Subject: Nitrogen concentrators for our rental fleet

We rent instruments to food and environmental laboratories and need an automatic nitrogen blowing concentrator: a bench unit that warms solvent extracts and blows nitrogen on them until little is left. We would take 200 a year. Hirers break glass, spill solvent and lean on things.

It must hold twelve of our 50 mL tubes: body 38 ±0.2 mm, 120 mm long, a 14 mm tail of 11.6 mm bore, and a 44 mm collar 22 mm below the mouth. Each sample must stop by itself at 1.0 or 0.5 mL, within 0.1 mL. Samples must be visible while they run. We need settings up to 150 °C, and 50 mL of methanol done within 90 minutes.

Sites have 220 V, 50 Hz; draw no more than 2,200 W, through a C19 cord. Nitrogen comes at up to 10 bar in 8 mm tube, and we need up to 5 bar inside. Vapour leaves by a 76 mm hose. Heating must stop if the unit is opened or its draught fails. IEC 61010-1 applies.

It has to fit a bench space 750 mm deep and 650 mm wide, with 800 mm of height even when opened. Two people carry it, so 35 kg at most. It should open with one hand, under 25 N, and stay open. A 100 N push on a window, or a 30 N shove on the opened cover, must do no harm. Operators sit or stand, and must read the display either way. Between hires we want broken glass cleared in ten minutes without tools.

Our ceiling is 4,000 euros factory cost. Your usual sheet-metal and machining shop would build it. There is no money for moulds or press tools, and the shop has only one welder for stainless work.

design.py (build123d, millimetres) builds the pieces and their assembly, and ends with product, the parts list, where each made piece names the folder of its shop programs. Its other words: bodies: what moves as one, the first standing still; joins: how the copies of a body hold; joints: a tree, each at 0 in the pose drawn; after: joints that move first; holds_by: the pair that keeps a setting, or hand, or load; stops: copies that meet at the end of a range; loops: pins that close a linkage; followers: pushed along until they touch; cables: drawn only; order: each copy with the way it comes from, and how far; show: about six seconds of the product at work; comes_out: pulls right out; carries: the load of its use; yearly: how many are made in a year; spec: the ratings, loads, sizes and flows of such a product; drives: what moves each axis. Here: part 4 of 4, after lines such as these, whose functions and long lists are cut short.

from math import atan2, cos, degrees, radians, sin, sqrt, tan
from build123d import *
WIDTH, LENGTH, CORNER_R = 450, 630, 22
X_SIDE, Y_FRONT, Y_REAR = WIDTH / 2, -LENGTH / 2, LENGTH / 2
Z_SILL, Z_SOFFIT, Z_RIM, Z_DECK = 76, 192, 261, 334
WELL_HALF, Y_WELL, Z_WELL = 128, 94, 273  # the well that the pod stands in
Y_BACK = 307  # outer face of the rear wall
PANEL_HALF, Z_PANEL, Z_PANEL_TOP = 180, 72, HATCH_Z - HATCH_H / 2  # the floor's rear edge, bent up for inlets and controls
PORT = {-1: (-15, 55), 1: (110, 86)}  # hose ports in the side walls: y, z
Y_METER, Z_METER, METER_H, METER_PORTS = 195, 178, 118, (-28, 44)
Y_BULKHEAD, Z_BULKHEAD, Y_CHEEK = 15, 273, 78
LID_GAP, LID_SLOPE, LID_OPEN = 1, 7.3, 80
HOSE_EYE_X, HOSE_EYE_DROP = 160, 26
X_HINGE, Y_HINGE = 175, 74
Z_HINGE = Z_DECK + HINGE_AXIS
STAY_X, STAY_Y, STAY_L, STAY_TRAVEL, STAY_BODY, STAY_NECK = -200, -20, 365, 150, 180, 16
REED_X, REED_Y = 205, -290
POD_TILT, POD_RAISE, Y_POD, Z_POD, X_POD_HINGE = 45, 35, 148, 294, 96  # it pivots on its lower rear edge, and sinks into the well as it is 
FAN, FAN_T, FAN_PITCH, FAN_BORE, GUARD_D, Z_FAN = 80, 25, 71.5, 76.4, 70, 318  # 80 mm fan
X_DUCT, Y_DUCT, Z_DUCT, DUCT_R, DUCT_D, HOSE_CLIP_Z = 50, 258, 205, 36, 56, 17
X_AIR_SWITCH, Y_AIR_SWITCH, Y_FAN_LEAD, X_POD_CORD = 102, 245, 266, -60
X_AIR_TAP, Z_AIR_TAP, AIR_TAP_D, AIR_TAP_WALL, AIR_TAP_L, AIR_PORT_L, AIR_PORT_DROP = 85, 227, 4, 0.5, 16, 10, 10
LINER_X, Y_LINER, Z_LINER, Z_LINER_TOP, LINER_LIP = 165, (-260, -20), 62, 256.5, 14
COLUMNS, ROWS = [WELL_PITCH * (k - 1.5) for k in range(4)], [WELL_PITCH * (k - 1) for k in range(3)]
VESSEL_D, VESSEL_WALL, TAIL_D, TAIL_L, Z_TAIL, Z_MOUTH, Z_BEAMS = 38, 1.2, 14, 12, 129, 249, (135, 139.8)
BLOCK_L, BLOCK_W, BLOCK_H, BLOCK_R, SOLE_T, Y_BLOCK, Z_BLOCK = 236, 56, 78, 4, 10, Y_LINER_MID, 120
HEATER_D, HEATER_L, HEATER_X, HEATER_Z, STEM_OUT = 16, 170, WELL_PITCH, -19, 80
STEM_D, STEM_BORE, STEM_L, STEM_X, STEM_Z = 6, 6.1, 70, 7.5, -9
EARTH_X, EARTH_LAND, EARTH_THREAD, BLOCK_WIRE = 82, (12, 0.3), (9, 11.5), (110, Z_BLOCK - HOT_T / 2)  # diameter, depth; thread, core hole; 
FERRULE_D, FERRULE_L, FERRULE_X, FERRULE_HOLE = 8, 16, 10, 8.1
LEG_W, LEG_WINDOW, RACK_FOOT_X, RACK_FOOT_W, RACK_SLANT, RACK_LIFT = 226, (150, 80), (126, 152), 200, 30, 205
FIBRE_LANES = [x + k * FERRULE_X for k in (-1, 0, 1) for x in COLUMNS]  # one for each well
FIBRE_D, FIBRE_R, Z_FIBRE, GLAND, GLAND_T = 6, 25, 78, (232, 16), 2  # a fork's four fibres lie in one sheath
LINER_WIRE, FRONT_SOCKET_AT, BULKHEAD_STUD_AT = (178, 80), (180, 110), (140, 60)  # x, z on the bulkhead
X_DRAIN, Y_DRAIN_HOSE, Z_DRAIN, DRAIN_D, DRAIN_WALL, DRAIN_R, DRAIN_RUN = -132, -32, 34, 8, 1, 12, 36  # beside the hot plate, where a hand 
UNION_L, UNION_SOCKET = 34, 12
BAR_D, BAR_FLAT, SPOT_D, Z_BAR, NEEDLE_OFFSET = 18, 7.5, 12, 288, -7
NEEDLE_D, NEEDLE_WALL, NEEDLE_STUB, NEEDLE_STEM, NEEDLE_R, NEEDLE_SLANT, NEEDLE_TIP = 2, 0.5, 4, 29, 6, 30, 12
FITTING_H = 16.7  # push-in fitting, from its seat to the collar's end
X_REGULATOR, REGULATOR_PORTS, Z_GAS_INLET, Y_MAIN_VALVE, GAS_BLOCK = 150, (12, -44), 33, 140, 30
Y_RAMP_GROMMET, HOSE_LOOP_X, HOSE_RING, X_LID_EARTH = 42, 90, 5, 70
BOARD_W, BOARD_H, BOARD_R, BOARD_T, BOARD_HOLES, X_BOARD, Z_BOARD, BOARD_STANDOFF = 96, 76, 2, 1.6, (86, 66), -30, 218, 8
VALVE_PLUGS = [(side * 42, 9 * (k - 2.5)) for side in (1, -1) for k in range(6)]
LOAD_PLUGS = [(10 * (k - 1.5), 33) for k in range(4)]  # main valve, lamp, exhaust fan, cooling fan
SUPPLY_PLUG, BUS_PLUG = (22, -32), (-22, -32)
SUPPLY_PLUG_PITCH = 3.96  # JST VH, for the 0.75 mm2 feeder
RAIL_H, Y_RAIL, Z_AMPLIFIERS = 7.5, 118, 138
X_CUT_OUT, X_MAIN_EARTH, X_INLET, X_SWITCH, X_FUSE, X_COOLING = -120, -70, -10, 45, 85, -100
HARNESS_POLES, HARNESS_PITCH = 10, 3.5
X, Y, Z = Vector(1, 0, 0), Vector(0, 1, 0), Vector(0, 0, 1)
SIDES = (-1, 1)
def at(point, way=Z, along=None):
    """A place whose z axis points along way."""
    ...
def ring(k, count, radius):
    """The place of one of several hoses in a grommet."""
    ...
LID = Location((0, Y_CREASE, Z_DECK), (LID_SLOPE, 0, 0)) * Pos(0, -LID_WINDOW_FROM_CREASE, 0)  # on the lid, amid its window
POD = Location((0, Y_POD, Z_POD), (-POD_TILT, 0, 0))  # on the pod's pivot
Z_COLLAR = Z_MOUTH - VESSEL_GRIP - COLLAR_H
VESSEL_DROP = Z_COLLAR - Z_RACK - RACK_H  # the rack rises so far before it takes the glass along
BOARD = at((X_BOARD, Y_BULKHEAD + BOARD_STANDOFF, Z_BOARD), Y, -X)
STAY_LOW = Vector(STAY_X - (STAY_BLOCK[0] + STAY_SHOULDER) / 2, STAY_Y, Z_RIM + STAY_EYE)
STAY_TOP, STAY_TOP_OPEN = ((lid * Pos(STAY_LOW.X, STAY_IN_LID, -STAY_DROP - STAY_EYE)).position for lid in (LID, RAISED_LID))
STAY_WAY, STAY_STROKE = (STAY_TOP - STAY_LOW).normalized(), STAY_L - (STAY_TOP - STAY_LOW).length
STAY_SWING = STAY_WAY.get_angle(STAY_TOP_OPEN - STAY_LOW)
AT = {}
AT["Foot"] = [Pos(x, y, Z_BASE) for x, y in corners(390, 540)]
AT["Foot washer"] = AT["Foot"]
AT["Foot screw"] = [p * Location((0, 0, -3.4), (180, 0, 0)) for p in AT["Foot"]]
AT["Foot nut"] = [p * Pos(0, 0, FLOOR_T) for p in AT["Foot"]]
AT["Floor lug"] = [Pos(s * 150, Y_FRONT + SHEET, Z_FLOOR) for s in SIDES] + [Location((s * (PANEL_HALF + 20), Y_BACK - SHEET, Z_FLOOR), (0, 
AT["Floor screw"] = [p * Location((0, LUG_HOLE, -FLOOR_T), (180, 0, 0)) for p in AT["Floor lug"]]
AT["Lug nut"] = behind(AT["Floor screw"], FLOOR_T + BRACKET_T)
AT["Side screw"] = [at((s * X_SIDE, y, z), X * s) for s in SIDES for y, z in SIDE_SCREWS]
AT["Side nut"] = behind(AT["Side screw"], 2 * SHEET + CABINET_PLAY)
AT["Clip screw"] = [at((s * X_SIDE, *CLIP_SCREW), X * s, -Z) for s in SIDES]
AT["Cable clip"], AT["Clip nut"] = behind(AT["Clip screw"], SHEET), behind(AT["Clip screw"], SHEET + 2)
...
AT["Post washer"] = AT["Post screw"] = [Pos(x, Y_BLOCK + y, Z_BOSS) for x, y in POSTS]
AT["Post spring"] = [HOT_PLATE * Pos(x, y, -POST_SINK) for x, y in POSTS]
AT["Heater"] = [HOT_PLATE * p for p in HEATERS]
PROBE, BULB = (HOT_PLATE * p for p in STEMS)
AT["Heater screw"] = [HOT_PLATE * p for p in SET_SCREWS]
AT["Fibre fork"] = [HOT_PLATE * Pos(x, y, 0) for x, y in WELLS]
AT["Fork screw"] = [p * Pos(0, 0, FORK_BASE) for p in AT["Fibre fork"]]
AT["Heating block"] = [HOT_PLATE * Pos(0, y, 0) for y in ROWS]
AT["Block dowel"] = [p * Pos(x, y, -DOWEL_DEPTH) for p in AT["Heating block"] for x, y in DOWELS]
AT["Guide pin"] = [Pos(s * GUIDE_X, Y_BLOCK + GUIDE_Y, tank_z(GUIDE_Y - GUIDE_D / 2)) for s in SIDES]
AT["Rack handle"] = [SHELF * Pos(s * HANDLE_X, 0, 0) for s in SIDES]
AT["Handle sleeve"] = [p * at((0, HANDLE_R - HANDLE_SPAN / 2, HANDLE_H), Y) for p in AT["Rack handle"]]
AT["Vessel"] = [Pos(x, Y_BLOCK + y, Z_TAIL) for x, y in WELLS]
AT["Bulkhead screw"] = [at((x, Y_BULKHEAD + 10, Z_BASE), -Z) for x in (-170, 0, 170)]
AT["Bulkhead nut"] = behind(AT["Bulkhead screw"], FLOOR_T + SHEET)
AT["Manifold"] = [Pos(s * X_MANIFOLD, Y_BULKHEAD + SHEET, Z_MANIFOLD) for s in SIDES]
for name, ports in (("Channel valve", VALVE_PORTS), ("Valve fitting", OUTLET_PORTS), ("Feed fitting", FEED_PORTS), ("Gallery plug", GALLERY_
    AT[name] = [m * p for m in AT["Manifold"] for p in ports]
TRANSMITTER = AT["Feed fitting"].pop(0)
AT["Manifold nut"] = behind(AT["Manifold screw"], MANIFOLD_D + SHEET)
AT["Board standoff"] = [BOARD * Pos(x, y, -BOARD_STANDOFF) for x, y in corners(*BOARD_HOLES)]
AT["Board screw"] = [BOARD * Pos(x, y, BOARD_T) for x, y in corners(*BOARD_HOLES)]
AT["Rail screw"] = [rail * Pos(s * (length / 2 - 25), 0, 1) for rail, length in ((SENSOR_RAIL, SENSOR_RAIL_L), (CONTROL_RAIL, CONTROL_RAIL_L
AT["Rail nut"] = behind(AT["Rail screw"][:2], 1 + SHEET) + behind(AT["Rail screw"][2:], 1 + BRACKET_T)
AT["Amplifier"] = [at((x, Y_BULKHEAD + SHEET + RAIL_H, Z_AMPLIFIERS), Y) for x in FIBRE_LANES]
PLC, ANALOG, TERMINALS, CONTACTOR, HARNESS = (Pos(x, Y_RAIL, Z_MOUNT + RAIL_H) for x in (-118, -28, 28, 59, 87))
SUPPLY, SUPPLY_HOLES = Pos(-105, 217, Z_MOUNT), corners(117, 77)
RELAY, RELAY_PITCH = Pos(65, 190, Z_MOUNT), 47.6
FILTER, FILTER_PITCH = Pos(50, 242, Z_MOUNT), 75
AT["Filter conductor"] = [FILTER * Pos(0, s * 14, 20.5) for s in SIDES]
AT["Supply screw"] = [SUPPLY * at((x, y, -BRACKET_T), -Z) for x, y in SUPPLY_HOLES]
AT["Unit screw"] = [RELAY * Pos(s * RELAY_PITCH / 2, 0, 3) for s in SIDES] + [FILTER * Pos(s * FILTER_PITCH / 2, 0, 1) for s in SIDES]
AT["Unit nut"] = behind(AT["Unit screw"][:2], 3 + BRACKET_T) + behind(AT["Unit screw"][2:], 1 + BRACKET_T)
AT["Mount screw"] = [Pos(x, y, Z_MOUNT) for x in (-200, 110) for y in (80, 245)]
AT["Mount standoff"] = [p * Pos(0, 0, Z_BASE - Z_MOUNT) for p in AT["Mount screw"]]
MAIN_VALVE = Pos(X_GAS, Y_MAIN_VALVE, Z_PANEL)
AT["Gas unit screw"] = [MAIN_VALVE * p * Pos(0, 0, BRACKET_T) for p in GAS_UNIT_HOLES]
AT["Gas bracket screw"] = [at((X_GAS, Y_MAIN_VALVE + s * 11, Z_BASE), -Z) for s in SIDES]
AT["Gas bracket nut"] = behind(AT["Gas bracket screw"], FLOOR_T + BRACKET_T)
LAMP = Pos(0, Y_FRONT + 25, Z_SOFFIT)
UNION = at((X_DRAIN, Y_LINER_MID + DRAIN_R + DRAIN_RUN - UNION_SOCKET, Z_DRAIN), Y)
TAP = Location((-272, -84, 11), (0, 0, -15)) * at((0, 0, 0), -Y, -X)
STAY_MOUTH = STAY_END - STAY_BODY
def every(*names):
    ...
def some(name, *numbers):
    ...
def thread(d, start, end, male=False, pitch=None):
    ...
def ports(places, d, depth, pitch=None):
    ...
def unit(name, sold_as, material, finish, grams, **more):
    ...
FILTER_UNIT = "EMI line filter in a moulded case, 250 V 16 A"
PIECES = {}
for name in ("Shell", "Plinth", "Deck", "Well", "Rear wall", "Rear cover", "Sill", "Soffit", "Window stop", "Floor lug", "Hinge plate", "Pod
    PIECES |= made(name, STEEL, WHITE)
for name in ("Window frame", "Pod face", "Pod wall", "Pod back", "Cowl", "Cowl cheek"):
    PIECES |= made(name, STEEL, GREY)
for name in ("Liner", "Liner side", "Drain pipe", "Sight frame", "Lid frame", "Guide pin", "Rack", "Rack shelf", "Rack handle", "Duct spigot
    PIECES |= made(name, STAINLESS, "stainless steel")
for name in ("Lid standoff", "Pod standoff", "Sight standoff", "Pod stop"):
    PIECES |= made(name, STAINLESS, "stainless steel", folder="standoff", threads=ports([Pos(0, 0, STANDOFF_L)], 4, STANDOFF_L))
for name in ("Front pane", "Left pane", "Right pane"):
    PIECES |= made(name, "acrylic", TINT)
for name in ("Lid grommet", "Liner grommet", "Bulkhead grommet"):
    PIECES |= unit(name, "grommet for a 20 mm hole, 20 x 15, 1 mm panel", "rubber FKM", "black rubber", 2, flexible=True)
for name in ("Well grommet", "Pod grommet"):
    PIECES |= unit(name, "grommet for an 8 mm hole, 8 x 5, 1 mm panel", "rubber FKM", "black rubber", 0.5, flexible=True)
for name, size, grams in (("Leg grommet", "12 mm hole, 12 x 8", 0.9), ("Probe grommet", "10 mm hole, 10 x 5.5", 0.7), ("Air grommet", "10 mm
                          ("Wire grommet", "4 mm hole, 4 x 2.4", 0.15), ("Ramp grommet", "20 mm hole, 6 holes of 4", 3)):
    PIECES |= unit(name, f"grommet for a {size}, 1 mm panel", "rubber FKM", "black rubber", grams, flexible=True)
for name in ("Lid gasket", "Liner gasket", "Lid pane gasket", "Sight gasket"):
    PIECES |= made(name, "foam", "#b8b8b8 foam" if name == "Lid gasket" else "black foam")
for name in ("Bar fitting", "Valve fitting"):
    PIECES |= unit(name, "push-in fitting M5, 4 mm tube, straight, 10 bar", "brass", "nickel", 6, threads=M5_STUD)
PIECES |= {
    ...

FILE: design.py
    **unit("Analogue module", "PLC input module for Pt100 and 4 to 20 mA, 24 V 1 W", "PC-ABS V0", "light grey plastic", 100),
    **unit("Terminal block", "rail terminal block, six poles, with two plug-in bridges, 2.5 mm2, 24 A", "PA6 V0", "grey plastic", 50),
    **unit("Heater contactor", "installation contactor, two poles, 250 V 20 A, coil 24 V 2 W with a built-in suppressor diode", "PA6 V0", "white plastic", 115),
    **unit("Fuse holder", "panel fuse holder with fuse 6.3 x 32, 250 V 12 A, M12 x 1", "PA6 V0", "black plastic", 14, threads=[thread(12, (0, 0, 0), (0, 0, -12), True, 1)]),
    **unit("Harness socket", "rail terminal block for coded plugs, ten poles at 3.5 mm, 24 V 8 A", "PA6 V0", "grey plastic", 45),
    **unit("Harness plug", "coded terminal plug, eight poles at 3.5 mm, 24 V 8 A", "PA6 V0", "green plastic", 7), **unit("Fan plug", "coded terminal plug, two poles at 3.5 mm, 24 V 8 A", "PA6 V0", "green plastic", 2),
    **unit("Front socket", "sealed circular connector M12 A, 4 pins, panel, push-pull, 24 V 4 A", "brass", "nickel", 16, threads=[thread(12, (0, 0, 0), (0, 0, -10), True, 1)]),
    **unit("Front plug", "cable plug M12 A, 4 pins, push-pull, 24 V 4 A", "PA6", "black plastic", 15),
    **unit("Power supply", "enclosed power supply 24 V 150 W, 6.5 A, 159 x 97 x 30", "aluminium", "aluminium", 480, threads=ports([at((x, y, 0), -Z) for x, y in SUPPLY_HOLES], 3, 3)),
    **unit("Solid state relay", "solid state relay 25 A, 24 to 380 V AC, control 3 to 32 V DC", "PBT-GF30 V0", "white plastic", 103),
    **unit("Mains filter", FILTER_UNIT, "PBT-GF30 V0", "black plastic", 112), **unit("Filter conductor", FILTER_UNIT, "copper", "tin", 4),
    **unit("Mains inlet", "appliance inlet IEC 60320 C20, 250 V 16 A", "PA6 V0", "black plastic", 18),
    **unit("Mains switch", "rocker switch, two poles, 250 V 16 A, snap-in 22 x 30", "PA6 V0", "black plastic", 14),
    **unit("Lid switch", "reed switch, snap-in 10 mm, 24 V 0.5 A", "PA6", "white plastic", 5),
    **unit("Lamp", "LED light bar 24 V 3 W, 240 long, self-adhesive", "PC", "white plastic", 25),
}


def joined(how, copies, *to):
    return [[copy, other, how] for copy in copies for other in to]


def paired(how, first, second):
    return [[a, b, how] for a, b in zip(first, second)]


JOINS = [
    # TIG seams, ground flush outside; lugs, plates and standoffs are tacked on, and a tap is run through each thread afterwards
    *joined("weld", every("Plinth", "Deck", "Rear wall", "Sill", "Soffit"), "Shell-1"), *joined("weld", ["Sill-1", "Floor lug-1", "Floor lug-2"], "Plinth-1"),
    *paired("weld", every("Window stop"), ["Sill-1", "Soffit-1"]),
    *joined("weld", ["Deck-1", "Rear wall-1", "Duct spigot-2"], "Well-1"), *joined("weld", ["Deck-1", "Floor lug-3", "Floor lug-4"], "Rear wall-1"),
    *joined("weld", some("Hinge plate", 1, 2), "Deck-1"), *joined("weld", some("Hinge plate", 1, 2), "Shell-1"), *joined("weld", every("Pod stop", "Pod beam"), "Well-1"),
    *joined("weld", some("Hinge plate", 3, 4) + ["Finger ledge-1"], "Lid skirt-1"),
    *joined("weld", every("Lid skirt", "Handle lug") + every("Lid standoff")[:6] + some("Hinge plate", 3, 4), "Lid top-1"),
    *joined("weld", ["Deck-1", "Shell-1"], "Stay seat-1"), *joined("weld", ["Lid top-1", "Lid skirt-1", "Lid standoff-7", "Lid standoff-8"], "Stay seat-2"),
    *joined("weld", every("Pod wall", "Pod standoff"), "Pod face-1"), *joined("weld", every("Cowl cheek", "Exhaust outlet"), "Cowl-1"),
    *joined("weld", every("Liner side", "Drain pipe", "Post boss", "Guide pin", "Duct screen", "Air tap", "Front skirt", "Rear skirt") + ["Duct spigot-1"], "Liner-1"), *joined("weld", every("Sight standoff"), "Sight frame-1"),
    *joined("weld", every("Rack handle", "Rack shelf"), "Rack-1"), *joined("weld", every("Rack handle"), "Rack shelf-1"),
    *paired("braze", every("Needle"), every("Needle hub")),
    ["Drain union-1", "Drain pipe-1", "crimp"],  # its nut swages a ferrule on to the pipe
    *paired("press", every("Lug nut", "Handle nut"), every("Floor lug", "Handle lug")),
    *paired("press", every("Hinge nut"), [plate for plate in every("Hinge plate") for _ in SIDES] + ["Pod beam-1"] * 4),
    *paired("press", every("Earth stud"), ["Floor-1", "Floor-1", "Liner-1", "Lid frame-1", "Rear cover-1", "Rear wall-1", "Deck-1", "Bulkhead-1"]),
    *joined("press", every("Frame nut"), "Sill-1"), *joined("press", every("Cover nut")[:5], "Rear wall-1"),
    *joined("press", every("Cowl nut"), "Well-1"), *joined("press", every("Block dowel"), "Hot plate-1"),
    *joined("press", every("Foot nut", "Mount standoff", "Inlet nut") + ["Cover nut-6"], "Floor-1"), *paired("press", every("Liner nut"), some("Liner side", 1, 1, 2, 2)),
    *joined("press", every("Bulkhead nut", "Side nut", "Manifold nut", "Board standoff") + some("Rail nut", 1, 2), "Bulkhead-1"),
    *joined("press", every("Unit nut") + some("Rail nut", 3, 4), "Mounting plate-1"), *joined("press", every("Gas bracket nut"), "Gas bracket-1"),
    *joined("press", every("Duct spigot"), "Exhaust duct-1"), *paired("press", every("Handle sleeve"), every("Rack handle")),  # silicone, stretched on
    *joined("clamp", every("Hose clip"), "Exhaust duct-1"),
    *paired("press", every("Front plug", "Harness plug", "Fan plug"), ["Front socket-1", "Harness socket-1", "Harness socket-1"]),
    # glazing tape and self-adhesive backs; the magnet is set in epoxy
    *joined("glue", every("Front pane", "Left pane", "Right pane"), "Window frame-1"), *joined("glue", every("Rating plate", "Warning plate"), "Shell-1"),
    *joined("glue", every("Floor insulation", "Rear insulation", "Liner gasket") + ["Fibre gland-1"], "Liner-1"),
    *paired("glue", ["Fibre gland-2", "Lid gasket-1", "Lamp-1", "Lid magnet-1", "Pod bumper-1"], ["Bulkhead-1", "Deck-1", "Soffit-1", "Lid top-1", "Pod back-1"]),
    *joined("snap", every("Amplifier"), "Sensor rail-1"), *joined("snap", every("PLC", "Analogue module", "Terminal block", "Heater contactor", "Harness socket"), "Control rail-1"),
    *paired("snap", ["Mains switch-1", "Lid switch-1", "Floor plug-1"], ["Floor-1", "Deck-1", "Floor-1"]),
    *paired("glue", every("Lid pane gasket", "Sight gasket"), ["Lid top-1", "Lid frame-1", "Liner-1", "Sight frame-1"]),
    *paired("glue", ["Lid pane gasket-1", "Sight gasket-1"], ["Lid pane-1", "Sight pane-1"]),
    *paired("snap", every("Ramp grommet", "Well grommet", "Drain grommet", "Blanking grommet", "Cowl plug"), ["Deck-1", "Deck-1", "Well-1", "Shell-1", "Shell-1", *every("Cowl cheek")]),
    *joined("snap", every("Lid grommet"), "Lid frame-1"), *joined("snap", every("Liner grommet"), "Liner-1"), *joined("snap", every("Bulkhead grommet", "Air grommet"), "Bulkhead-1"),
    *paired("snap", every("Probe grommet", "Leg grommet", "Pod grommet"), ["Liner-1", "Liner-1", "Bulkhead-1", "Bulkhead-1", "Liner side-1", "Pod back-1"]),
    *paired("snap", every("Wire grommet"), ["Liner-1", "Bulkhead-1", "Bulkhead-1", "Well-1"]),
    *joined("rests", every("Heating block"), "Hot plate-1"),
]


def put(copies, way=None, travel=30):
    """One step. way may be a place: the copies then come along its z axis."""
    way = Plane(way).z_dir if isinstance(way, Location) else way
    return {"put": [copies] if isinstance(copies, str) else copies, **({"from": list(way), "travel": travel} if way else {})}


def axial(*names, numbers=None, travel=20, sign=1):
    """Steps for copies that go in along their own axis; those that come the same way share a step."""
    ways = {}
    for name in names:
        for k, place in enumerate(AT[name], 1):
            if not numbers or k in numbers:
                ways.setdefault(tuple(round(v * sign, 6) for v in Plane(place).z_dir), []).append(f"{name}-{k}")
    return [put(copies, way, travel) for way, copies in ways.items()]


def group(name, *steps):
    return {"group": name, "steps": list(steps)}


def built(name, way, travel, *steps):
    """A group that is built aside and then put in."""
    return [group(name, *steps), put("@" + name, way, travel)]


LID_DOWN, POD_UP, POD_REAR = -Plane(LID).z_dir, Plane(POD).z_dir, Plane(POD).y_dir


def nutted(copy, way, travel, *steps):
    """A piece that gets its nuts or other small parts first."""
    return built(copy.lower(), way, travel, put(copy), *steps)


def earthed(k):
    """A stud is pressed in, and gets its toothed washer, tag and nut."""
    way = Plane(AT["Earth stud"][k - 1]).z_dir
    return [put(f"Earth stud-{k}", -way, 15), *(put(f"Earth {name}-{k}", way, 15) for name in ("washer", "tag", "nut"))]


def hinge_plate(k):
    return nutted(f"Hinge plate-{k}", -Z, 10, *axial("Hinge nut", numbers=(2 * k - 1, 2 * k), travel=5))


LINER_STEPS = [
    put("Liner-1"), put("Drain pipe-1", -Z), put("Duct spigot-1", Y), put("Air tap-1", Y), put("Duct screen-1", -Y), put(every("Post boss", "Guide pin"), Z, 210), put(every("Front skirt", "Rear skirt"), Z, 210),
    *[step for k, s in enumerate(SIDES, 1) for step in nutted(f"Liner side-{k}", X * s, 40, *axial("Liner nut", numbers=(2 * k - 1, 2 * k), travel=5))],
    put("Drain union-1", Y, 14), *earthed(3),
    put("Sight gasket-1", -Y), put("Sight pane-1", -Y), put("Sight gasket-2", -Y), *nutted("Sight frame-1", -Y, 30, put(every("Sight standoff"), Y)), *axial("Sight washer"), *axial("Sight screw"),
    put(every("Liner grommet") + some("Probe grommet", 1, 2) + ["Wire grommet-1", "Fibre gland-1"], Y), put("Leg grommet-1", -X), put("Rear insulation-1", Y, 40), put("Liner gasket-1", Z),
    put("Floor insulation-1", -Z, 60), {"put": ["Floor insulation-2"], "path": [[0, 0, -8], [0, 130, 0]]}, put(every("Post washer"), Z, 160),
    *nutted("Hot plate-1", Z, 180, *axial("Block dowel"), put(every("Fibre fork"), Z), *axial("Fork screw", travel=45),
            *(put(copy, Y) for copy in ("Earth washer-9", "Earth tag-9", "Block earth washer-1", "Block earth screw-1"))),
    put(every("Post spring"), Z, 160), *axial("Post screw", travel=170)]
BULKHEAD_STEPS = [
    put("Bulkhead-1"), *axial("Bulkhead nut", "Side nut", "Manifold nut", travel=5), *axial("Rail nut", numbers=(1, 2), travel=5), put(every("Board standoff"), -Y), *earthed(8),
    put(every("Bulkhead grommet", "Air grommet") + some("Probe grommet", 3, 4) + some("Wire grommet", 2, 3), Y), put(["Fibre gland-2", "Front socket-1"], -Y), *axial("Panel nut", numbers=[3]),
    *[step for k in (0, 1) for step in nutted(
        f"Manifold-{k + 1}", Y, 80, *axial("Gallery plug", numbers=(2 * k + 1, 2 * k + 2)), *axial("Channel valve", "Valve fitting", numbers=range(6 * k + 1, 6 * k + 7)),
        put(some("Feed fitting", 2, 3) if k else ["Feed fitting-1", "Pressure transmitter-1"], -Z))],
    *axial("Manifold screw", travel=45), put("Driver board-1", Y), *axial("Board screw"),
    put("Sensor rail-1", Y), *axial("Rail screw", numbers=(1, 2)), *[put(every("Amplifier")[k:k + 4], Y) for k in (0, 4, 8)]]
ELECTRICS_STEPS = [
    put("Mounting plate-1"), *axial("Unit nut", travel=5), *axial("Rail nut", numbers=(3, 4), travel=5),
    put(every("Power supply", "Solid state relay", "Mains filter", "Filter conductor", "Control rail"), Z), *axial("Supply screw", "Unit screw"), *axial("Rail screw", numbers=(3, 4)),
    put(every("PLC", "Analogue module", "Terminal block", "Heater contactor", "Harness socket"), Z)]
PANEL_STEPS = [
    put(["Gas inlet-1", "Mains inlet-1", "Mains switch-1", "Fuse holder-1"], Y, 50), put("Gas inlet nut-1", -Y), *axial("Inlet screw"), *axial("Panel nut", numbers=[2], travel=50),
    put("Thermal cut out-1", -Y), *axial("Panel nut", numbers=[1]), put(["Filter regulator-1", "Regulator knob-1"], -Y), put("Regulator nut-1", Y), *earthed(2)]
LID_STEPS = [
    put("Lid top-1"), put("Stay seat-2", LID_DOWN), *axial("Lid standoff"), *[step for k in (3, 4) for step in hinge_plate(k)],
    *[step for k in (1, 2) for step in nutted(f"Handle lug-{k}", LID_DOWN, 30, *axial("Handle nut", numbers=[k], travel=5))],
    put("Lid skirt-1", -Y, 400), put("Finger ledge-1", -Z, 40), put("Handle baffle-1", -Z, 40), put("Handle strip-1", -Y), *axial("Handle screw"), put("Lid magnet-1", LID_DOWN, 60),
    put("Lid pane gasket-1", LID_DOWN, 80), put("Lid pane-1", LID_DOWN, 80), put("Lid pane gasket-2", LID_DOWN, 80),
    *nutted("Lid frame-1", LID_DOWN, 90, *axial("Lid grommet"), *earthed(4),
            *[step for k in range(3) for step in nutted(f"Gas bar-{k + 1}", -Z, 50, *axial("Bar fitting", numbers=range(4 * k + 1, 4 * k + 5)),
              *[s for n in range(4 * k + 1, 4 * k + 5) for s in nutted(f"Needle hub-{n}", -Z, 10, put(f"Needle-{n}", -Z, 10), put(f"Needle seal-{n}", Z, 10))],
              *axial("Needle screw", numbers=range(4 * k + 1, 4 * k + 5)))],
            *axial("Bar screw")),
    *axial("Lid frame screw"),
    *built("stay", LID_DOWN, 80, put(["Stay tube-1", "Stay rod-1"]), put(some("Stay washer", 1, 3), X), put(some("Stay washer", 2, 4), -X), put(every("Stay foot", "Stay head"), X), *axial("Stay pin")),
    *axial("Stay head screw", travel=40)]
POD_STEPS = [
    put("Pod face-1"), *axial("Pod standoff"), put("Pod wall-1", POD_REAR), put(["Touch screen-1", "Touch screen glass-1"], POD_REAR, 60), *axial("Pod spacer", travel=50),
    put(every("Hinge spacer"), POD_REAR, 50), *axial("Pod face screw"), *nutted("Pod back-1", POD_REAR, 50, put("Pod grommet-1", POD_REAR)), *axial("Pod back screw"), put("Pod bumper-1", POD_REAR),
    *[put([f"Pod hinge fixed leaf-{k}", f"Pod hinge moving leaf-{k}"], POD_REAR) for k in (1, 2)], *axial("Pod hinge screw")]

COWL_STEPS = [
    put("Cowl-1"), put("Exhaust outlet-1", Y), put("Cowl cheek-1", -X), put("Cowl cheek-2", X), *axial("Cowl plug"),
    put(["Exhaust fan frame-1", "Exhaust fan rotor-1"], -Z, 100), *axial("Fan screw", numbers=(1, 2, 3, 4))]
CABINET_STEPS = [
    put("Shell-1"), put("Plinth-1", -Y), *nutted("Sill-1", -Z, 200, put("Window stop-1", Z), *axial("Frame nut", travel=5)), *nutted("Soffit-1", Z, 150, put("Window stop-2", -Z)),
    *[step for k in (1, 2) for step in nutted(f"Floor lug-{k}", -Z, 30, *axial("Lug nut", numbers=[k], travel=5))],
    *nutted("Deck-1", Z, 100, put("Stay seat-1", -Z, 10),
            *[step for k in (1, 2) for step in hinge_plate(k)],
            *nutted("Well-1", -Z, 80, put("Duct spigot-2", -Z), *axial("Pod stop"), *axial("Cowl nut", travel=5), *nutted("Pod beam-1", Z, 70, *axial("Hinge nut", numbers=range(9, 13), travel=5)))),
    *nutted("Rear wall-1", Y, 60, *axial("Cover nut", numbers=range(1, 6), travel=5), *earthed(6),
            *[step for k in (3, 4) for step in nutted(f"Floor lug-{k}", -Y, 30, *axial("Lug nut", numbers=[k], travel=5))]),
    *axial("Ramp grommet"), put(["Well grommet-1", "Wire grommet-4"], Z), put("Drain grommet-1", -X), put("Blanking grommet-1", X), put("Lid switch-1", Z), put("Lid gasket-1", Z), put("Lamp-1", -Z),
    put("Rating plate-1", X), put("Warning plate-1", -X), *earthed(7),
    put(["Flowmeter-1", "Flow knob-1"], X), *axial("Meter nut"), *axial("Meter elbow"), *axial("Clip screw"), *axial("Cable clip"), *axial("Clip nut"),
    *built("pod", Z, 70, *POD_STEPS), *axial("Well hinge screw"), put("Air switch-1", -Z), put("Air switch nut-1", Z),
    *built("cowl", POD_UP, 110, *COWL_STEPS), {"put": every("Cowl screw"), "path": [[0, 0, 12], [-130, 0, 0], [0, 120, 0]]},
    *built("lid", Z, 110, *LID_STEPS), *axial("Stay foot screw"),
    *[put([f"Lid hinge fixed leaf-{k}", f"Lid hinge moving leaf-{k}"], Z) for k in (1, 2)], *axial("Deck hinge screw", "Lid hinge screw")]
# The chassis is wired, plumbed and tested in the open. Its twelve channel hoses and the drain hose are fed out through their grommets while the cabinet hangs above it.
# Once the cabinet is down, the front plug goes in through the open window band; duct, flowmeter hoses, air hose, two plugs and two earth wires are joined just inside the hatch.
ORDER = [
    put("Floor-1"), *axial("Foot nut", "Inlet nut", travel=5), *axial("Cover nut", numbers=[6], travel=5), put(every("Mount standoff", "Floor plug"), -Z), *earthed(1),
    *[put([f"Foot-{k}", f"Foot washer-{k}"], -Z) for k in (1, 2, 3, 4)], *axial("Foot screw"),
    *built("chamber", Z, 40, *LINER_STEPS), *axial("Liner screw"), put("Hose clip-1", Y),
    *built("electrics", Z, 40, *ELECTRICS_STEPS), *axial("Mount screw"), *PANEL_STEPS,
    *built("bulkhead", Z, 280, *BULKHEAD_STEPS), *axial("Bulkhead screw"),
    put(every("Heater", "Temperature probe", "Cut out bulb"), Y, 260), *axial("Heater screw", travel=45), put(every("Heating block"), Z, 150),
    *nutted("Gas bracket-1", Z, 280, *axial("Gas bracket nut", travel=5), put("Main valve-1", X), *axial("Gas unit screw")), *axial("Gas bracket screw"),
    put("Exhaust duct-1", Y, 320), put("Hose clip-2", Z),
    *nutted("Rack-1", Z, RACK_LIFT, put("Rack shelf-1", -Z), *[step for k in (1, 2) for step in nutted(f"Rack handle-{k}", Z, 30, {"put": [f"Handle sleeve-{k}"], "along": f"Rack handle-{k}"})]),
    put(every("Vessel"), Z, 160),
    *built("cabinet", Z, 280, *CABINET_STEPS), *axial("Floor screw", "Side screw"),
    *[{"put": [plug], "path": [[0, 0, 65], [0, 200, 0]]} for plug in every("Harness plug", "Fan plug")], put("Front plug-1", -Y),
    *nutted("Window frame-1", -Y, 320, put("Left pane-1", -X), put("Right pane-1", X), put("Front pane-1", -Y)), *axial("Frame screw"),
    *nutted("Rear cover-1", Y, 50, put(["Fan frame-1", "Fan rotor-1"], -Y), *axial("Fan screw", numbers=(5, 6, 7, 8)), *earthed(5)), *axial("Cover screw"),
    put("Drain tap-1", -X)]


def cable(d, finish, *stations, radius=None):
    """A cable along straight runs with round corners. A station is a point on the frame, or (body, point)."""
    bodies = [s[0] if isinstance(s[0] if isinstance(s, tuple) else 0, str) else "frame" for s in stations]
    p = [Vector(s if body == "frame" else s[1]) for s, body in zip(stations, bodies)]
    ways, runs = [(b - a).normalized() for a, b in zip(p, p[1:])], [(b - a).length for a, b in zip(p, p[1:])]
    wanted = [0, *((radius or 3.6 * d) * tan(radians(a.get_angle(b)) / 2) for a, b in zip(ways, ways[1:])), 0]
    share = [min(1, run / max(a + b, 1e-6)) for run, a, b in zip(runs, wanted, wanted[1:])]
    through = [(bodies[0], p[0], ways[0])]
    for k in range(1, len(p) - 1):
        setback = wanted[k] * min(share[k - 1], share[k])
        for point, way in ((p[k] - ways[k - 1] * setback, ways[k - 1]), (p[k] + ways[k] * setback, ways[k])):
            if (point - through[-1][1]).length > 1.5:
                through.append((bodies[k], point, way))
    through = [s for s in through if (s[1] - p[-1]).length > 1.5] + [(bodies[-1], p[-1], ways[-1])]
    return {"d": d, "finish": finish, "through": [[body, [round(v, 2) for v in point], [round(v, 3) for v in way]] for body, point, way in through]}


def pair(*stations, step=X * 1.75):
    """A red and a black core side by side. Over the last run they part by step, to their two terminals."""
    return [cable(CORE, colour, *(Vector(p) + (X + Z) * 0.7 * s for p in stations[:-2]), *(Vector(p) + step * s for p in stations[-2:])) for s, colour in zip(SIDES, (RED, BLACK_CORE))]


def on(place, x=0, y=0, z=0):
    return (place * Pos(x, y, z)).position


def over(a, b, z=100):
    """From one terminal up, across and down into another."""
    return a, (a.X, a.Y, z), (b.X, b.Y, z), b


def plc(k, side=-1):
    """Between the two terminals of a pair."""
    return on(PLC, 7 * (k - 9.5), side * 38, 36)


def pole(k, side=-1):
    return on(TERMINALS, 6 * (k - 2.5), side * 23, 30)


def supply(k):
    return on(SUPPLY, 71, 9.5 * (k - 3), 16)


def to_board(plug, y=70):
    """The last run of a lead, square to the driver board."""
    end = on(BOARD, *plug, BOARD_T)
    return (end.X, y, end.Z), end


def harness(k, side=-1):
    """Pole k of the harness socket: the chassis' side, or the top of its plug."""
    return on(HARNESS, HARNESS_PITCH * (k - 4.5), side * 23, 30 + 16 * (side > 0))


def into(terminal, z=130):
    """The last run of a lead, from above."""
    return (terminal.X, terminal.Y, z), terminal


def up_to_board(terminal, plug, y):
    near, end = to_board(plug, y)
    return terminal, (terminal.X, terminal.Y, end.Z), near, end


HOSE, BROWN, BLUE, EARTH, RED, BLACK_CORE = (f"{colour} plastic" for colour in ("white", "brown", "blue", "green", "red", "black"))
SLEEVE, HOT_EARTH = "white silicone", "green PTFE"  # the cartridges' leads in the rear bay; the hot plate's earth wire, for 250 C and solvents
WIRE, FEEDER, CORE = 2.4, 2, 1.3  # over the insulation of 1.5, 0.75 and 0.25 mm2


def channel_hose(row, column):
    """Polyether polyurethane 4 x 2.5, good for bends of R10. Between lid and cabinet it lies in a loop 185 long, which the open lid draws out to 140."""
    side, inner = SIDES[column // 2], column in (1, 2)
    k = 2 * row + inner
    mouth = on(AT["Bar fitting"][4 * row + column], z=FITTING_H)
    u, v, _ = ring(k, 6, HOSE_RING)
    eye, ramp = AT["Lid grommet"][side > 0] * Pos(u, v, 0), AT["Ramp grommet"][side > 0] * Pos(u, -v, 0)
    out, back, turn = on(eye, z=22 + side * u), on(ramp, z=22 + side * u), side * HOSE_LOOP_X + u
    y, lane = mouth.Y + 13.5, (side * (HOSE_EYE_X + 11 - 4.4 * k), Z_BAR + 14)
    in_lid = [mouth, (mouth.X, y, Z_BAR), (side * 115, y, Z_BAR + 6 + 5 * inner)]
    in_lid += [(lane[0], y, lane[1]), (lane[0], -70, lane[1]), on(eye, z=-12)] if row < 2 else [on(eye, z=-16)]
    valve = on(AT["Valve fitting"][6 * (side > 0) + k], z=FITTING_H)
    return cable(4, HOSE, *(("lid", p) for p in (*in_lid, out, (turn, out.Y, out.Z))), (turn, back.Y, back.Z), back, on(ramp, z=-16), valve + Z * 16, valve, radius=13.5)


def fibre(k):
    start, lane = on(AT["Fibre fork"][k], FERRULE_X, 0, -FERRULE_L), FIBRE_LANES[k]
    shift = [(start.X, start.Y + 34, Z_FIBRE), (lane, start.Y + 62, Z_FIBRE)] if lane != start.X else []
    return cable(FIBRE_D, "black PTFE", start, (start.X, start.Y, Z_FIBRE), *shift, (lane, Y_BULKHEAD + 28, Z_FIBRE), (lane, Y_BULKHEAD + 28, Z_AMPLIFIERS - 35), radius=FIBRE_R)


def valve_lead(k):
    start, (near, end) = on(AT["Channel valve"][k], z=34), to_board(VALVE_PLUGS[k], 50)
    over_duct = [(start.X, 90, Z_DUCT + 40), (end.X, 90, Z_DUCT + 40)] if k > 5 else [(end.X, 90, end.Z)]
    return pair(start, (start.X, 90, start.Z), *over_duct, near, end, step=Z * SIDES[k > 5])


def heater_lead(k, core):
    start, terminal = on(AT["Heater"][k], 0, 4 * core - 2, STEM_OUT + 6), pole(2 + 2 * core + k)
    return cable(WIRE, SLEEVE, start, (start.X, terminal.Y, start.Z), *into(terminal, start.Z))


def cut_out_lead(side, terminal, z):
    tab = on(CUT_OUT, side * 10, 6, -42)
    return cable(WIRE, BROWN, tab, tab - Y * 28, (tab.X, tab.Y - 28, z), *into(terminal, z))


def behind_panel(a, b, y):
    return a, (a.X, y, a.Z), (b.X, y, b.Z), b


def to_tab(tab, side, z=80):
    """Down and sideways on to a tab of the mains filter."""
    return (tab.X + side * 12, tab.Y, z), (tab.X + side * 12, tab.Y, tab.Z), tab


FILTER_IN, FILTER_OUT = ([on(FILTER, side * 37, s * 14, 20.5) for s in SIDES] for side in (1, -1))
SWITCH_IN, SWITCH_OUT = ([on(MAINS_SWITCH, s * 5.5, y, -26) for s in SIDES] for y in (-8, 8))
FUSE_IN, FUSE_OUT = (on(FUSE, 0, s * 3.5, -47) for s in (1, -1))
COIL = [on(CONTACTOR, s * 4.5, 24, 58) for s in SIDES]
CONTACTOR_IN, CONTACTOR_OUT = ([on(CONTACTOR, k * 4.5, s * 35, 40) for k in SIDES] for s in (-1, 1))
RELAY_LOAD, RELAY_CONTROL = ([on(RELAY, side * 23, s * 13.5, 23) for s in SIDES] for side in (1, -1))
FLOOR_EARTH, MAIN_EARTH, LINER_EARTH, LID_EARTH, COVER_EARTH, WALL_EARTH, RAMP_EARTH, BULKHEAD_EARTH, BLOCK_TAG = (on(p, 16, 0, 2.5) for p in AT["Earth tag"])
CLIPS = [on(p, 11, 0, 4.5) for p in AT["Cable clip"]]
ELBOWS = [on(p, 20, 0, 12) for p in AT["Meter elbow"]]
FEEDS = [on(p, z=FITTING_H) for p in AT["Feed fitting"]]
GAS_PORT, (REGULATOR_OUT, REGULATOR_IN) = GAS_BLOCK / 2 + 12, (on(REGULATOR, s * REGULATOR_PORTS[0], 0, REGULATOR_PORTS[1]) for s in SIDES)
TO_FLOOR_EARTH = (FLOOR_EARTH.X + 14, FLOOR_EARTH.Y, 60), FLOOR_EARTH + X * 14, FLOOR_EARTH
TO_MAIN_EARTH = MAIN_EARTH + X * 12 - Y * 24, MAIN_EARTH + X * 12, MAIN_EARTH
TO_FRONT_PLUG, FRONT_PINS = (on(FRONT_SOCKET, z=100), on(FRONT_SOCKET, z=55)), [on(FRONT_SOCKET, 0, s * 2, -10) for s in SIDES]
EARTH_LOOP, POD_LOOP = 75, 215

# Supply rails
#   220 V, 9.1 A: C20 inlet, two-pole switch, 12 A fuse, filter, terminals. From there
#     heater branch, 8.3 A: contactor, solid-state relay (from the PLC), 170 C cut-out, two cartridges in parallel on two bridged pairs of poles, 1830 W at 220 V;
#     the 24 V supply, 0.8 A.
#   24 V, 6.5 A, of which 3 A are used: PLC with its analogue module, and through it the screen and the twelve amplifiers; the driver board.
#   5 V, 40 mA, made on the driver board for its controller.
# Outputs of the driver board, which takes its orders by RS-485: twelve channel valves 83 mA each, main valve 170 mA, lamp 125 mA, exhaust fan 360 mA, cooling fan 100 mA, buzzer.
# The contactor's coil, 83 mA, is wired in series with the lid's reed switch, the exhaust's air switch and an output of the PLC: an open lid or a failing draught cuts the heat whatever the program does.
# The diode across the coil keeps the contacts of both switches from arcing and welding.
# The air switch reads the fall from behind the duct screen to the cowl, 59 Pa at 42 m3/h. It opens under 32 m3/h, whether the fan dies or screen, lid slots or outlet are blocked.
# Inputs of the PLC: twelve amplifiers, two each; both switches, on which it shuts the main valve and sounds the buzzer; Pt100; pressure transmitter.
# Lamp and reed switch reach the chassis by the front plug; screen, exhaust fan and air switch by the harness plug; the cooling fan by a plug of its own.
# There is no stop button: the mains switch cuts both poles, and all valves shut without power.
# Protective earth runs from stud to stud: inlet to main stud; from it to cabinet, rear cover and floor stud, with a spur to the supply; from the floor stud to bulkhead, hot plate and liner; from the cabinet to the lid.
CABLES = [
    # nitrogen: inlet, regulator, main valve, flowmeter, right manifold, left manifold, needles
    cable(6, BLUE, *behind_panel(on(GAS_INLET, z=-14), REGULATOR_IN, 236)),
    cable(6, BLUE, REGULATOR_OUT, on(MAIN_VALVE, y=GAS_PORT)),
    cable(6, BLUE, *behind_panel(on(MAIN_VALVE, y=-GAS_PORT), ELBOWS[0], 88)),
    cable(6, BLUE, ELBOWS[1], ELBOWS[1] - Y * 45, FEEDS[2] + Y * 105 - Z * 30, FEEDS[2] - Z * 30, FEEDS[2]),
    cable(6, BLUE, FEEDS[1], *behind_panel(FEEDS[1] - Z * 30, FEEDS[0] - Z * 30, 112), FEEDS[0]),
    *[channel_hose(row, column) for row in range(3) for column in range(4)],
    # drain
    cable(DRAIN_D, "clear", on(UNION, z=UNION_L), (X_DRAIN, Y_DRAIN_HOSE, Z_DRAIN), (-LINER_X - 16, Y_DRAIN_HOSE, Z_DRAIN), (13 - X_SIDE, *PORT[-1]), (-X_SIDE - 28, *PORT[-1]), on(TAP, z=-28), on(TAP, z=-14)),
    # from the air tap to the air switch; it is pushed on over both nipples
    cable(6, "black rubber", on(AIR_TAP, z=AIR_TAP_L), on(AIR_TAP, z=160), *(on(AIR_SWITCH, 0, -15 - AIR_PORT_L - run, -AIR_PORT_DROP) for run in (25, 0))),
    # end points
    *[fibre(k) for k in range(12)],
    *[core for k, p in enumerate(sorted(AT["Amplifier"], key=lambda p: p.position.X)) for core in pair(on(p, 0, 15, 33), on(p, 0, 15, 56.5), *into(plc(k), Z_AMPLIFIERS - 15))],
    # mains
    *[cable(WIRE, colour, *behind_panel(on(INLET, x, 4, -26), tab, y)) for colour, x, tab, y in zip((BROWN, BLUE), (-6.5, 6.5), SWITCH_IN, (252, 247))],
    cable(WIRE, BROWN, *behind_panel(SWITCH_OUT[0], FUSE_IN, 238)),
    cable(WIRE, BLUE, SWITCH_OUT[1], SWITCH_OUT[1] - Y * 28, *to_tab(FILTER_IN[1], 1, 62)),
    cable(WIRE, BROWN, FUSE_OUT, FUSE_OUT - Y * 30, *to_tab(FILTER_IN[0], 1, FUSE_OUT.Z)),
    *[cable(WIRE, colour, pole(k, 1), pole(k, 1) + Z * 30, *to_tab(tab, -1, 90)) for k, (colour, tab) in enumerate(zip((BROWN, BLUE), FILTER_OUT))],
    *[cable(WIRE, colour, *over(pole(k), CONTACTOR_IN[k], 90 + 4 * k)) for k, colour in enumerate((BROWN, BLUE))],
    *[cable(WIRE, colour, *over(pole(k, 1), supply(6 - k), 78 + 4 * k)) for k, colour in enumerate((BROWN, BLUE))],
    cable(WIRE, BROWN, *over(CONTACTOR_OUT[0], RELAY_LOAD[0], 84)), cable(WIRE, BLUE, *over(CONTACTOR_OUT[1], pole(5, 1), 98)),
    cut_out_lead(1, RELAY_LOAD[1], 100), cut_out_lead(-1, pole(2, 1), 105),
    *[heater_lead(k, core) for k in range(2) for core in range(2)],
    cable(1.5, "copper", on(BULB, z=STEM_OUT + 10), on(BULB, z=200), (X_CUT_OUT, 225, 125), on(CUT_OUT, 0, -8, -62), on(CUT_OUT, 0, -8, -34)),  # the cut-out's capillary
    # protective earth
    cable(WIRE, EARTH, on(INLET, 0, -4, -26), on(INLET, 0, -4, -50), (MAIN_EARTH.X + 12, Y_BACK - 50, MAIN_EARTH.Z), *TO_MAIN_EARTH[1:]),
    cable(WIRE, EARTH, supply(4), supply(4) + Z * 56, *TO_MAIN_EARTH),
    cable(WIRE, EARTH, *TO_FLOOR_EARTH[::-1], (185, 110, 80), (185, 240, 114), (MAIN_EARTH.X + 12, 255, 114), *TO_MAIN_EARTH),
    cable(WIRE, EARTH, WALL_EARTH, WALL_EARTH + X * 14, (WALL_EARTH.X + 14, 258, 118), (MAIN_EARTH.X + 12, 258, 118), *TO_MAIN_EARTH),
    cable(WIRE, EARTH, COVER_EARTH, COVER_EARTH + X * 14, (COVER_EARTH.X + 14, 215, 126), (MAIN_EARTH.X + 12, 215, 126), *TO_MAIN_EARTH),
    cable(WIRE, HOT_EARTH, BLOCK_TAG, (BLOCK_WIRE[0], BLOCK_TAG.Y, BLOCK_WIRE[1]), *((BLOCK_WIRE[0], 62, z) for z in (BLOCK_WIRE[1], 90)), *TO_FLOOR_EARTH),
    cable(WIRE, HOT_EARTH, LINER_EARTH, *((LINER_WIRE[0], y, LINER_WIRE[1]) for y in (LINER_EARTH.Y, 50)), *TO_FLOOR_EARTH),
    cable(WIRE, EARTH, BULKHEAD_EARTH, BULKHEAD_EARTH + X * 14, *TO_FLOOR_EARTH),
    # the lid's wire lies in a loop 210 long, whose ends the open lid draws 135 apart
    cable(WIRE, EARTH, ("lid", LID_EARTH), ("lid", LID_EARTH - X * EARTH_LOOP), RAMP_EARTH - X * EARTH_LOOP, RAMP_EARTH),
    # 24 V and signals
    *[cable(FEEDER, colour, *over(supply(2 * k), plc(18, 1) + X * 1.75 * SIDES[k], 88)) for k, colour in enumerate((RED, BLACK_CORE))],
    *[cable(FEEDER, colour, *up_to_board(supply(2 * k + 1), (SUPPLY_PLUG[0] - SUPPLY_PLUG_PITCH / 2 * SIDES[k], SUPPLY_PLUG[1]), 120)) for k, colour in enumerate((RED, BLACK_CORE))],
    *pair(*up_to_board(plc(16, 1), (BUS_PLUG[0] + 1.25, BUS_PLUG[1]), 80), step=X * 1.25),
    *pair(*over(plc(19), on(ANALOG, 14.4, -38, 36), 80)),
    *[cable(CORE, colour, *over(plc(12, 1) + X * 1.75 * s, terminal, 96)) for s, colour, terminal in zip(SIDES, (RED, BLACK_CORE), RELAY_CONTROL)],
    *pair(on(TRANSMITTER, z=40), on(TRANSMITTER, z=56), on(TRANSMITTER, z=56) + Y * 50, *into(on(ANALOG, -14.4, -38, 36), 131)),
    *pair(on(PROBE, z=STEM_OUT + 10), on(PROBE, z=130), *into(on(ANALOG, 0, -38, 36), Z_BLOCK + STEM_Z)),
    *[core for k in range(12) for core in valve_lead(k)],
    *pair(on(MAIN_VALVE, -13, -8, 34), (-15, Y_MAIN_VALVE - 8, Z_PANEL + 34), *to_board(LOAD_PLUGS[0], Y_MAIN_VALVE - 8), step=-X),
    # interlock: 24 V from the PLC, reed switch, air switch, coil, the PLC's output; the PLC reads the chain behind each switch
    *pair(FRONT_PINS[0], FRONT_PINS[0] + Y * 45, (plc(13).X, 70, FRONT_PINS[0].Z), *into(plc(13), 92)),
    cable(CORE, RED, *over(plc(13) + X * 1.75, harness(6), 110)), cable(CORE, RED, *over(harness(7), COIL[1], 104)),
    cable(CORE, RED, *over(harness(7), plc(14) + X * 1.75, 107)), cable(CORE, BLACK_CORE, *over(COIL[0], plc(11, 1) + X * 1.75, 104)),
    # chassis side of the plugs
    *pair(FRONT_PINS[1], FRONT_PINS[1] + Y * 41, (100, 124, 126), (-25, 124, 126), *to_board(LOAD_PLUGS[1], 124), step=-X),
    cable(4, "black rubber", *over(harness(1.5), plc(8, 1), 114)),
    *pair(*up_to_board(harness(4.5), LOAD_PLUGS[2], 100), step=-X), *pair(*up_to_board(harness(8.5), LOAD_PLUGS[3], 120), step=-X),
    # cabinet side of the plugs; the screen's cable lies in a loop 170 long, whose ends the raised pod draws 75 apart
    *pair((REED_X, REED_Y, Z_RIM - 10), (REED_X, REED_Y, 232), (186, -240, 222), (186, -120, 222), *TO_FRONT_PLUG, step=X * 0.7),
    *pair(on(LAMP, 120, 0, -3), on(LAMP, 186, 0, -3), (186, -125, Z_SOFFIT - 3), *(p - Z * 1.4 for p in TO_FRONT_PLUG), step=X * 0.7),

    cable(4, "black rubber", ("pod", on(SCREEN, 0, 70, 15)), ("pod", on(POD_GROMMET, z=-31)), ("pod", on(POD_GROMMET, z=17.8)), (0, POD_LOOP, Z_WELL + 20), (X_POD_CORD, POD_LOOP, Z_WELL + 20),
          on(WELL_GROMMET, z=20), on(WELL_GROMMET, z=-50), (0, 168, 140), *into(harness(1.5, 1))),
    *pair(on(EXHAUST_FAN, 30, -32, FAN_T), on(AT["Wire grommet"][3], z=13), on(AT["Wire grommet"][3], z=-22), (190, 290, 255), CLIPS[1] + Y * 22, CLIPS[1] - Y * 30, *into(harness(4.5, 1), 170)),
    *pair(on(AIR_SWITCH, z=-23), on(AIR_SWITCH, z=-50), *into(harness(6.5, 1), 150)),
    *pair(on(COOLING_FAN, -FAN / 2, -25, 10), (-190, 292, 206), CLIPS[0] + Y * 22, CLIPS[0] - Y * 30, (-130, 190, 215), (20, 180, 146), *into(harness(8.5, 1), 138)),
]

product = {
    "name": "Automatic nitrogen blowdown concentrator, 12 positions",
    "yearly": 200,
    "pieces": PIECES,
    "bodies": {
        "frame": ["Floor-1"],
        "lid": every("Lid top", "Lid skirt", "Lid frame", "Lid pane", "Handle strip", "Handle baffle", "Finger ledge", "Lid magnet", "Handle lug", "Handle nut", "Handle screw", "Lid standoff", "Lid pane gasket",
                     "Lid frame screw", "Lid grommet", "Gas bar", "Bar screw", "Bar fitting", "Needle hub", "Needle seal", "Needle", "Needle screw", "Lid hinge moving leaf", "Lid hinge screw")
        + some("Hinge plate", 3, 4) + some("Hinge nut", 5, 6, 7, 8) + every("Stay head", "Stay head screw") + some("Stay washer", 3, 4) + ["Stay seat-2", "Stay pin-2"]
        + ["Earth stud-4", "Earth tag-4", "Earth washer-4", "Earth nut-4"],
        "pod": every("Pod face", "Pod wall", "Pod back", "Touch screen", "Touch screen glass", "Pod bumper", "Pod standoff", "Pod spacer", "Pod back screw", "Pod face screw", "Pod hinge moving leaf",
                     "Hinge spacer", "Pod hinge screw", "Pod grommet"),
        "rack": every("Rack", "Rack shelf", "Rack handle", "Handle sleeve"), **{copy.lower(): [copy] for copy in every("Vessel")},
        "stay tube": ["Stay tube-1"], "stay rod": ["Stay rod-1"], "knob": ["Flow knob-1"], "pressure knob": ["Regulator knob-1"], "exhaust rotor": ["Exhaust fan rotor-1"], "cooling rotor": ["Fan rotor-1"]},
    "joins": JOINS,
    "joints": [
        {"name": "lid", "type": "hinge", "on": "frame", "moves": "lid", "at": [X_HINGE, Y_HINGE, Z_HINGE], "axis": [-1, 0, 0], "range": [0, LID_OPEN], "holds_by": ["Lid hinge moving leaf-2", "Lid hinge fixed leaf-2"]},
        {"name": "pod", "type": "hinge", "on": "frame", "moves": "pod", "at": [X_POD_HINGE, Y_POD, Z_POD], "axis": [1, 0, 0], "range": [0, POD_RAISE], "holds_by": ["Pod hinge moving leaf-2", "Pod hinge fixed leaf-2"]},
        {"name": "rack", "type": "slide", "on": "frame", "moves": "rack", "at": list(AT["Guide pin"][0].position), "axis": [0, 0, 1], "range": [0, RACK_LIFT], "after": {"lid": LID_OPEN}, "comes_out": True, "holds_by": "hand"},
        *[{"name": copy.lower(), "type": "slide", "on": "rack", "moves": copy.lower(), "at": list(on(place, z=Z_COLLAR - Z_TAIL)), "axis": [0, 0, 1], "range": [-VESSEL_DROP, RACK_LIFT], "comes_out": True}
          for copy, place in zip(every("Vessel"), AT["Vessel"])],
        {"name": "flow knob", "type": "hinge", "on": "frame", "moves": "knob", "at": [X_SIDE + 10, Y_METER, Z_METER + METER_PORTS[0]], "axis": [1, 0, 0], "holds_by": ["Flow knob-1", "Flowmeter-1"]},  # the needle screws out by several turns inside the meter
        {"name": "regulator knob", "type": "hinge", "on": "frame", "moves": "pressure knob", "at": list(on(REGULATOR, z=2)), "axis": [0, 1, 0], "holds_by": ["Regulator knob-1", "Filter regulator-1"]},  # its screw and spring lie inside
        {"name": "stay swing", "type": "hinge", "on": "frame", "moves": "stay rod", "at": list(STAY_LOW), "axis": [-1, 0, 0], "range": [0, STAY_SWING]},
        {"name": "stay stroke", "type": "slide", "on": "stay rod", "moves": "stay tube", "at": list(STAY_LOW + STAY_WAY * STAY_MOUTH), "axis": list(STAY_WAY), "range": [STAY_STROKE - STAY_TRAVEL, STAY_STROKE]},
        *[{"name": f"{name} fan", "type": "hinge", "on": "frame", "moves": f"{name} rotor", "at": list((place * Pos(0, 0, 10)).position), "axis": [0, 1, 0]} for name, place in (("exhaust", EXHAUST_FAN), ("cooling", COOLING_FAN))]],
    "loops": [{"between": ["stay tube", "lid"], "at": list(STAY_TOP), "axis": [1, 0, 0]}],
    "followers": [{"joint": copy.lower(), "between": [copy, f"Heating block-{k // len(COLUMNS) + 1}"], "toward": -1} for k, copy in enumerate(every("Vessel"))],
    "stops": [
        {"joint": "lid", "at": 0, "between": ["Lid skirt-1", "Lid gasket-1"]}, {"joint": "lid", "at": LID_OPEN, "between": ["Stay rod-1", "Stay tube-1"]},
        {"joint": "stay stroke", "at": STAY_STROKE, "between": ["Stay rod-1", "Stay tube-1"]},
        {"joint": "pod", "at": 0, "between": ["Pod bumper-1", "Cowl-1"]}, {"joint": "pod", "at": POD_RAISE, "between": ["Pod wall-1", "Pod stop-2"]},
        {"joint": "rack", "at": 0, "between": ["Rack-1", "Liner-1"]},
        *[{"joint": copy.lower(), "at": -VESSEL_DROP, "between": [copy, "Rack-1"]} for copy in every("Vessel")]],
    "drives": [{"joint": "exhaust fan", "by": ["Exhaust fan frame-1", "Exhaust fan rotor-1"], "rated": 0.006, "peak": 0.012, "speed": 49500},
               {"joint": "cooling fan", "by": ["Fan frame-1", "Fan rotor-1"], "rated": 0.004, "peak": 0.008, "speed": 18000}],
    "carries": [{"on": ["Rack-1"], "newtons": 10}],  # twelve times 50 mL of a chlorinated solvent, rounded up
    "cables": CABLES,
    "order": ORDER,
    "show": [
        {"move": {"lid": LID_OPEN}, "seconds": 1.2}, {"move": {"rack": 160}, "seconds": 0.8}, {"move": {"rack": 0}, "seconds": 0.8}, {"move": {"lid": 0}, "seconds": 1.2},
        {"move": {"pod": POD_RAISE}, "seconds": 0.7}, {"light": True, "seconds": 0.3}, {"move": {"flow knob": 360, "regulator knob": 360, "exhaust fan": 1440, "cooling fan": 1440}, "seconds": 1.2, "steady": True}],
    "spec": {
        "grams": 28000,
        "size": [LENGTH, None, 450],
        "volts": 220, "watts": 2200, "hot": {**dict.fromkeys(every("Hot plate", "Heating block"), 150), **dict.fromkeys(every("Heater"), 200)},
        "flows": [
            {"of": "nitrogen", "bar": 5, "in": list(on(AT["Feed fitting"][2], z=2)), "out": list(on(AT["Valve fitting"][6], z=2)), "bore": 1},
            {"of": "nitrogen", "bar": 1, "in": list(on(AT["Bar fitting"][0], z=2)), "out": list(on(AT["Needle"][0], z=-NEEDLE_STEM)), "bore": 0.8}]},
}
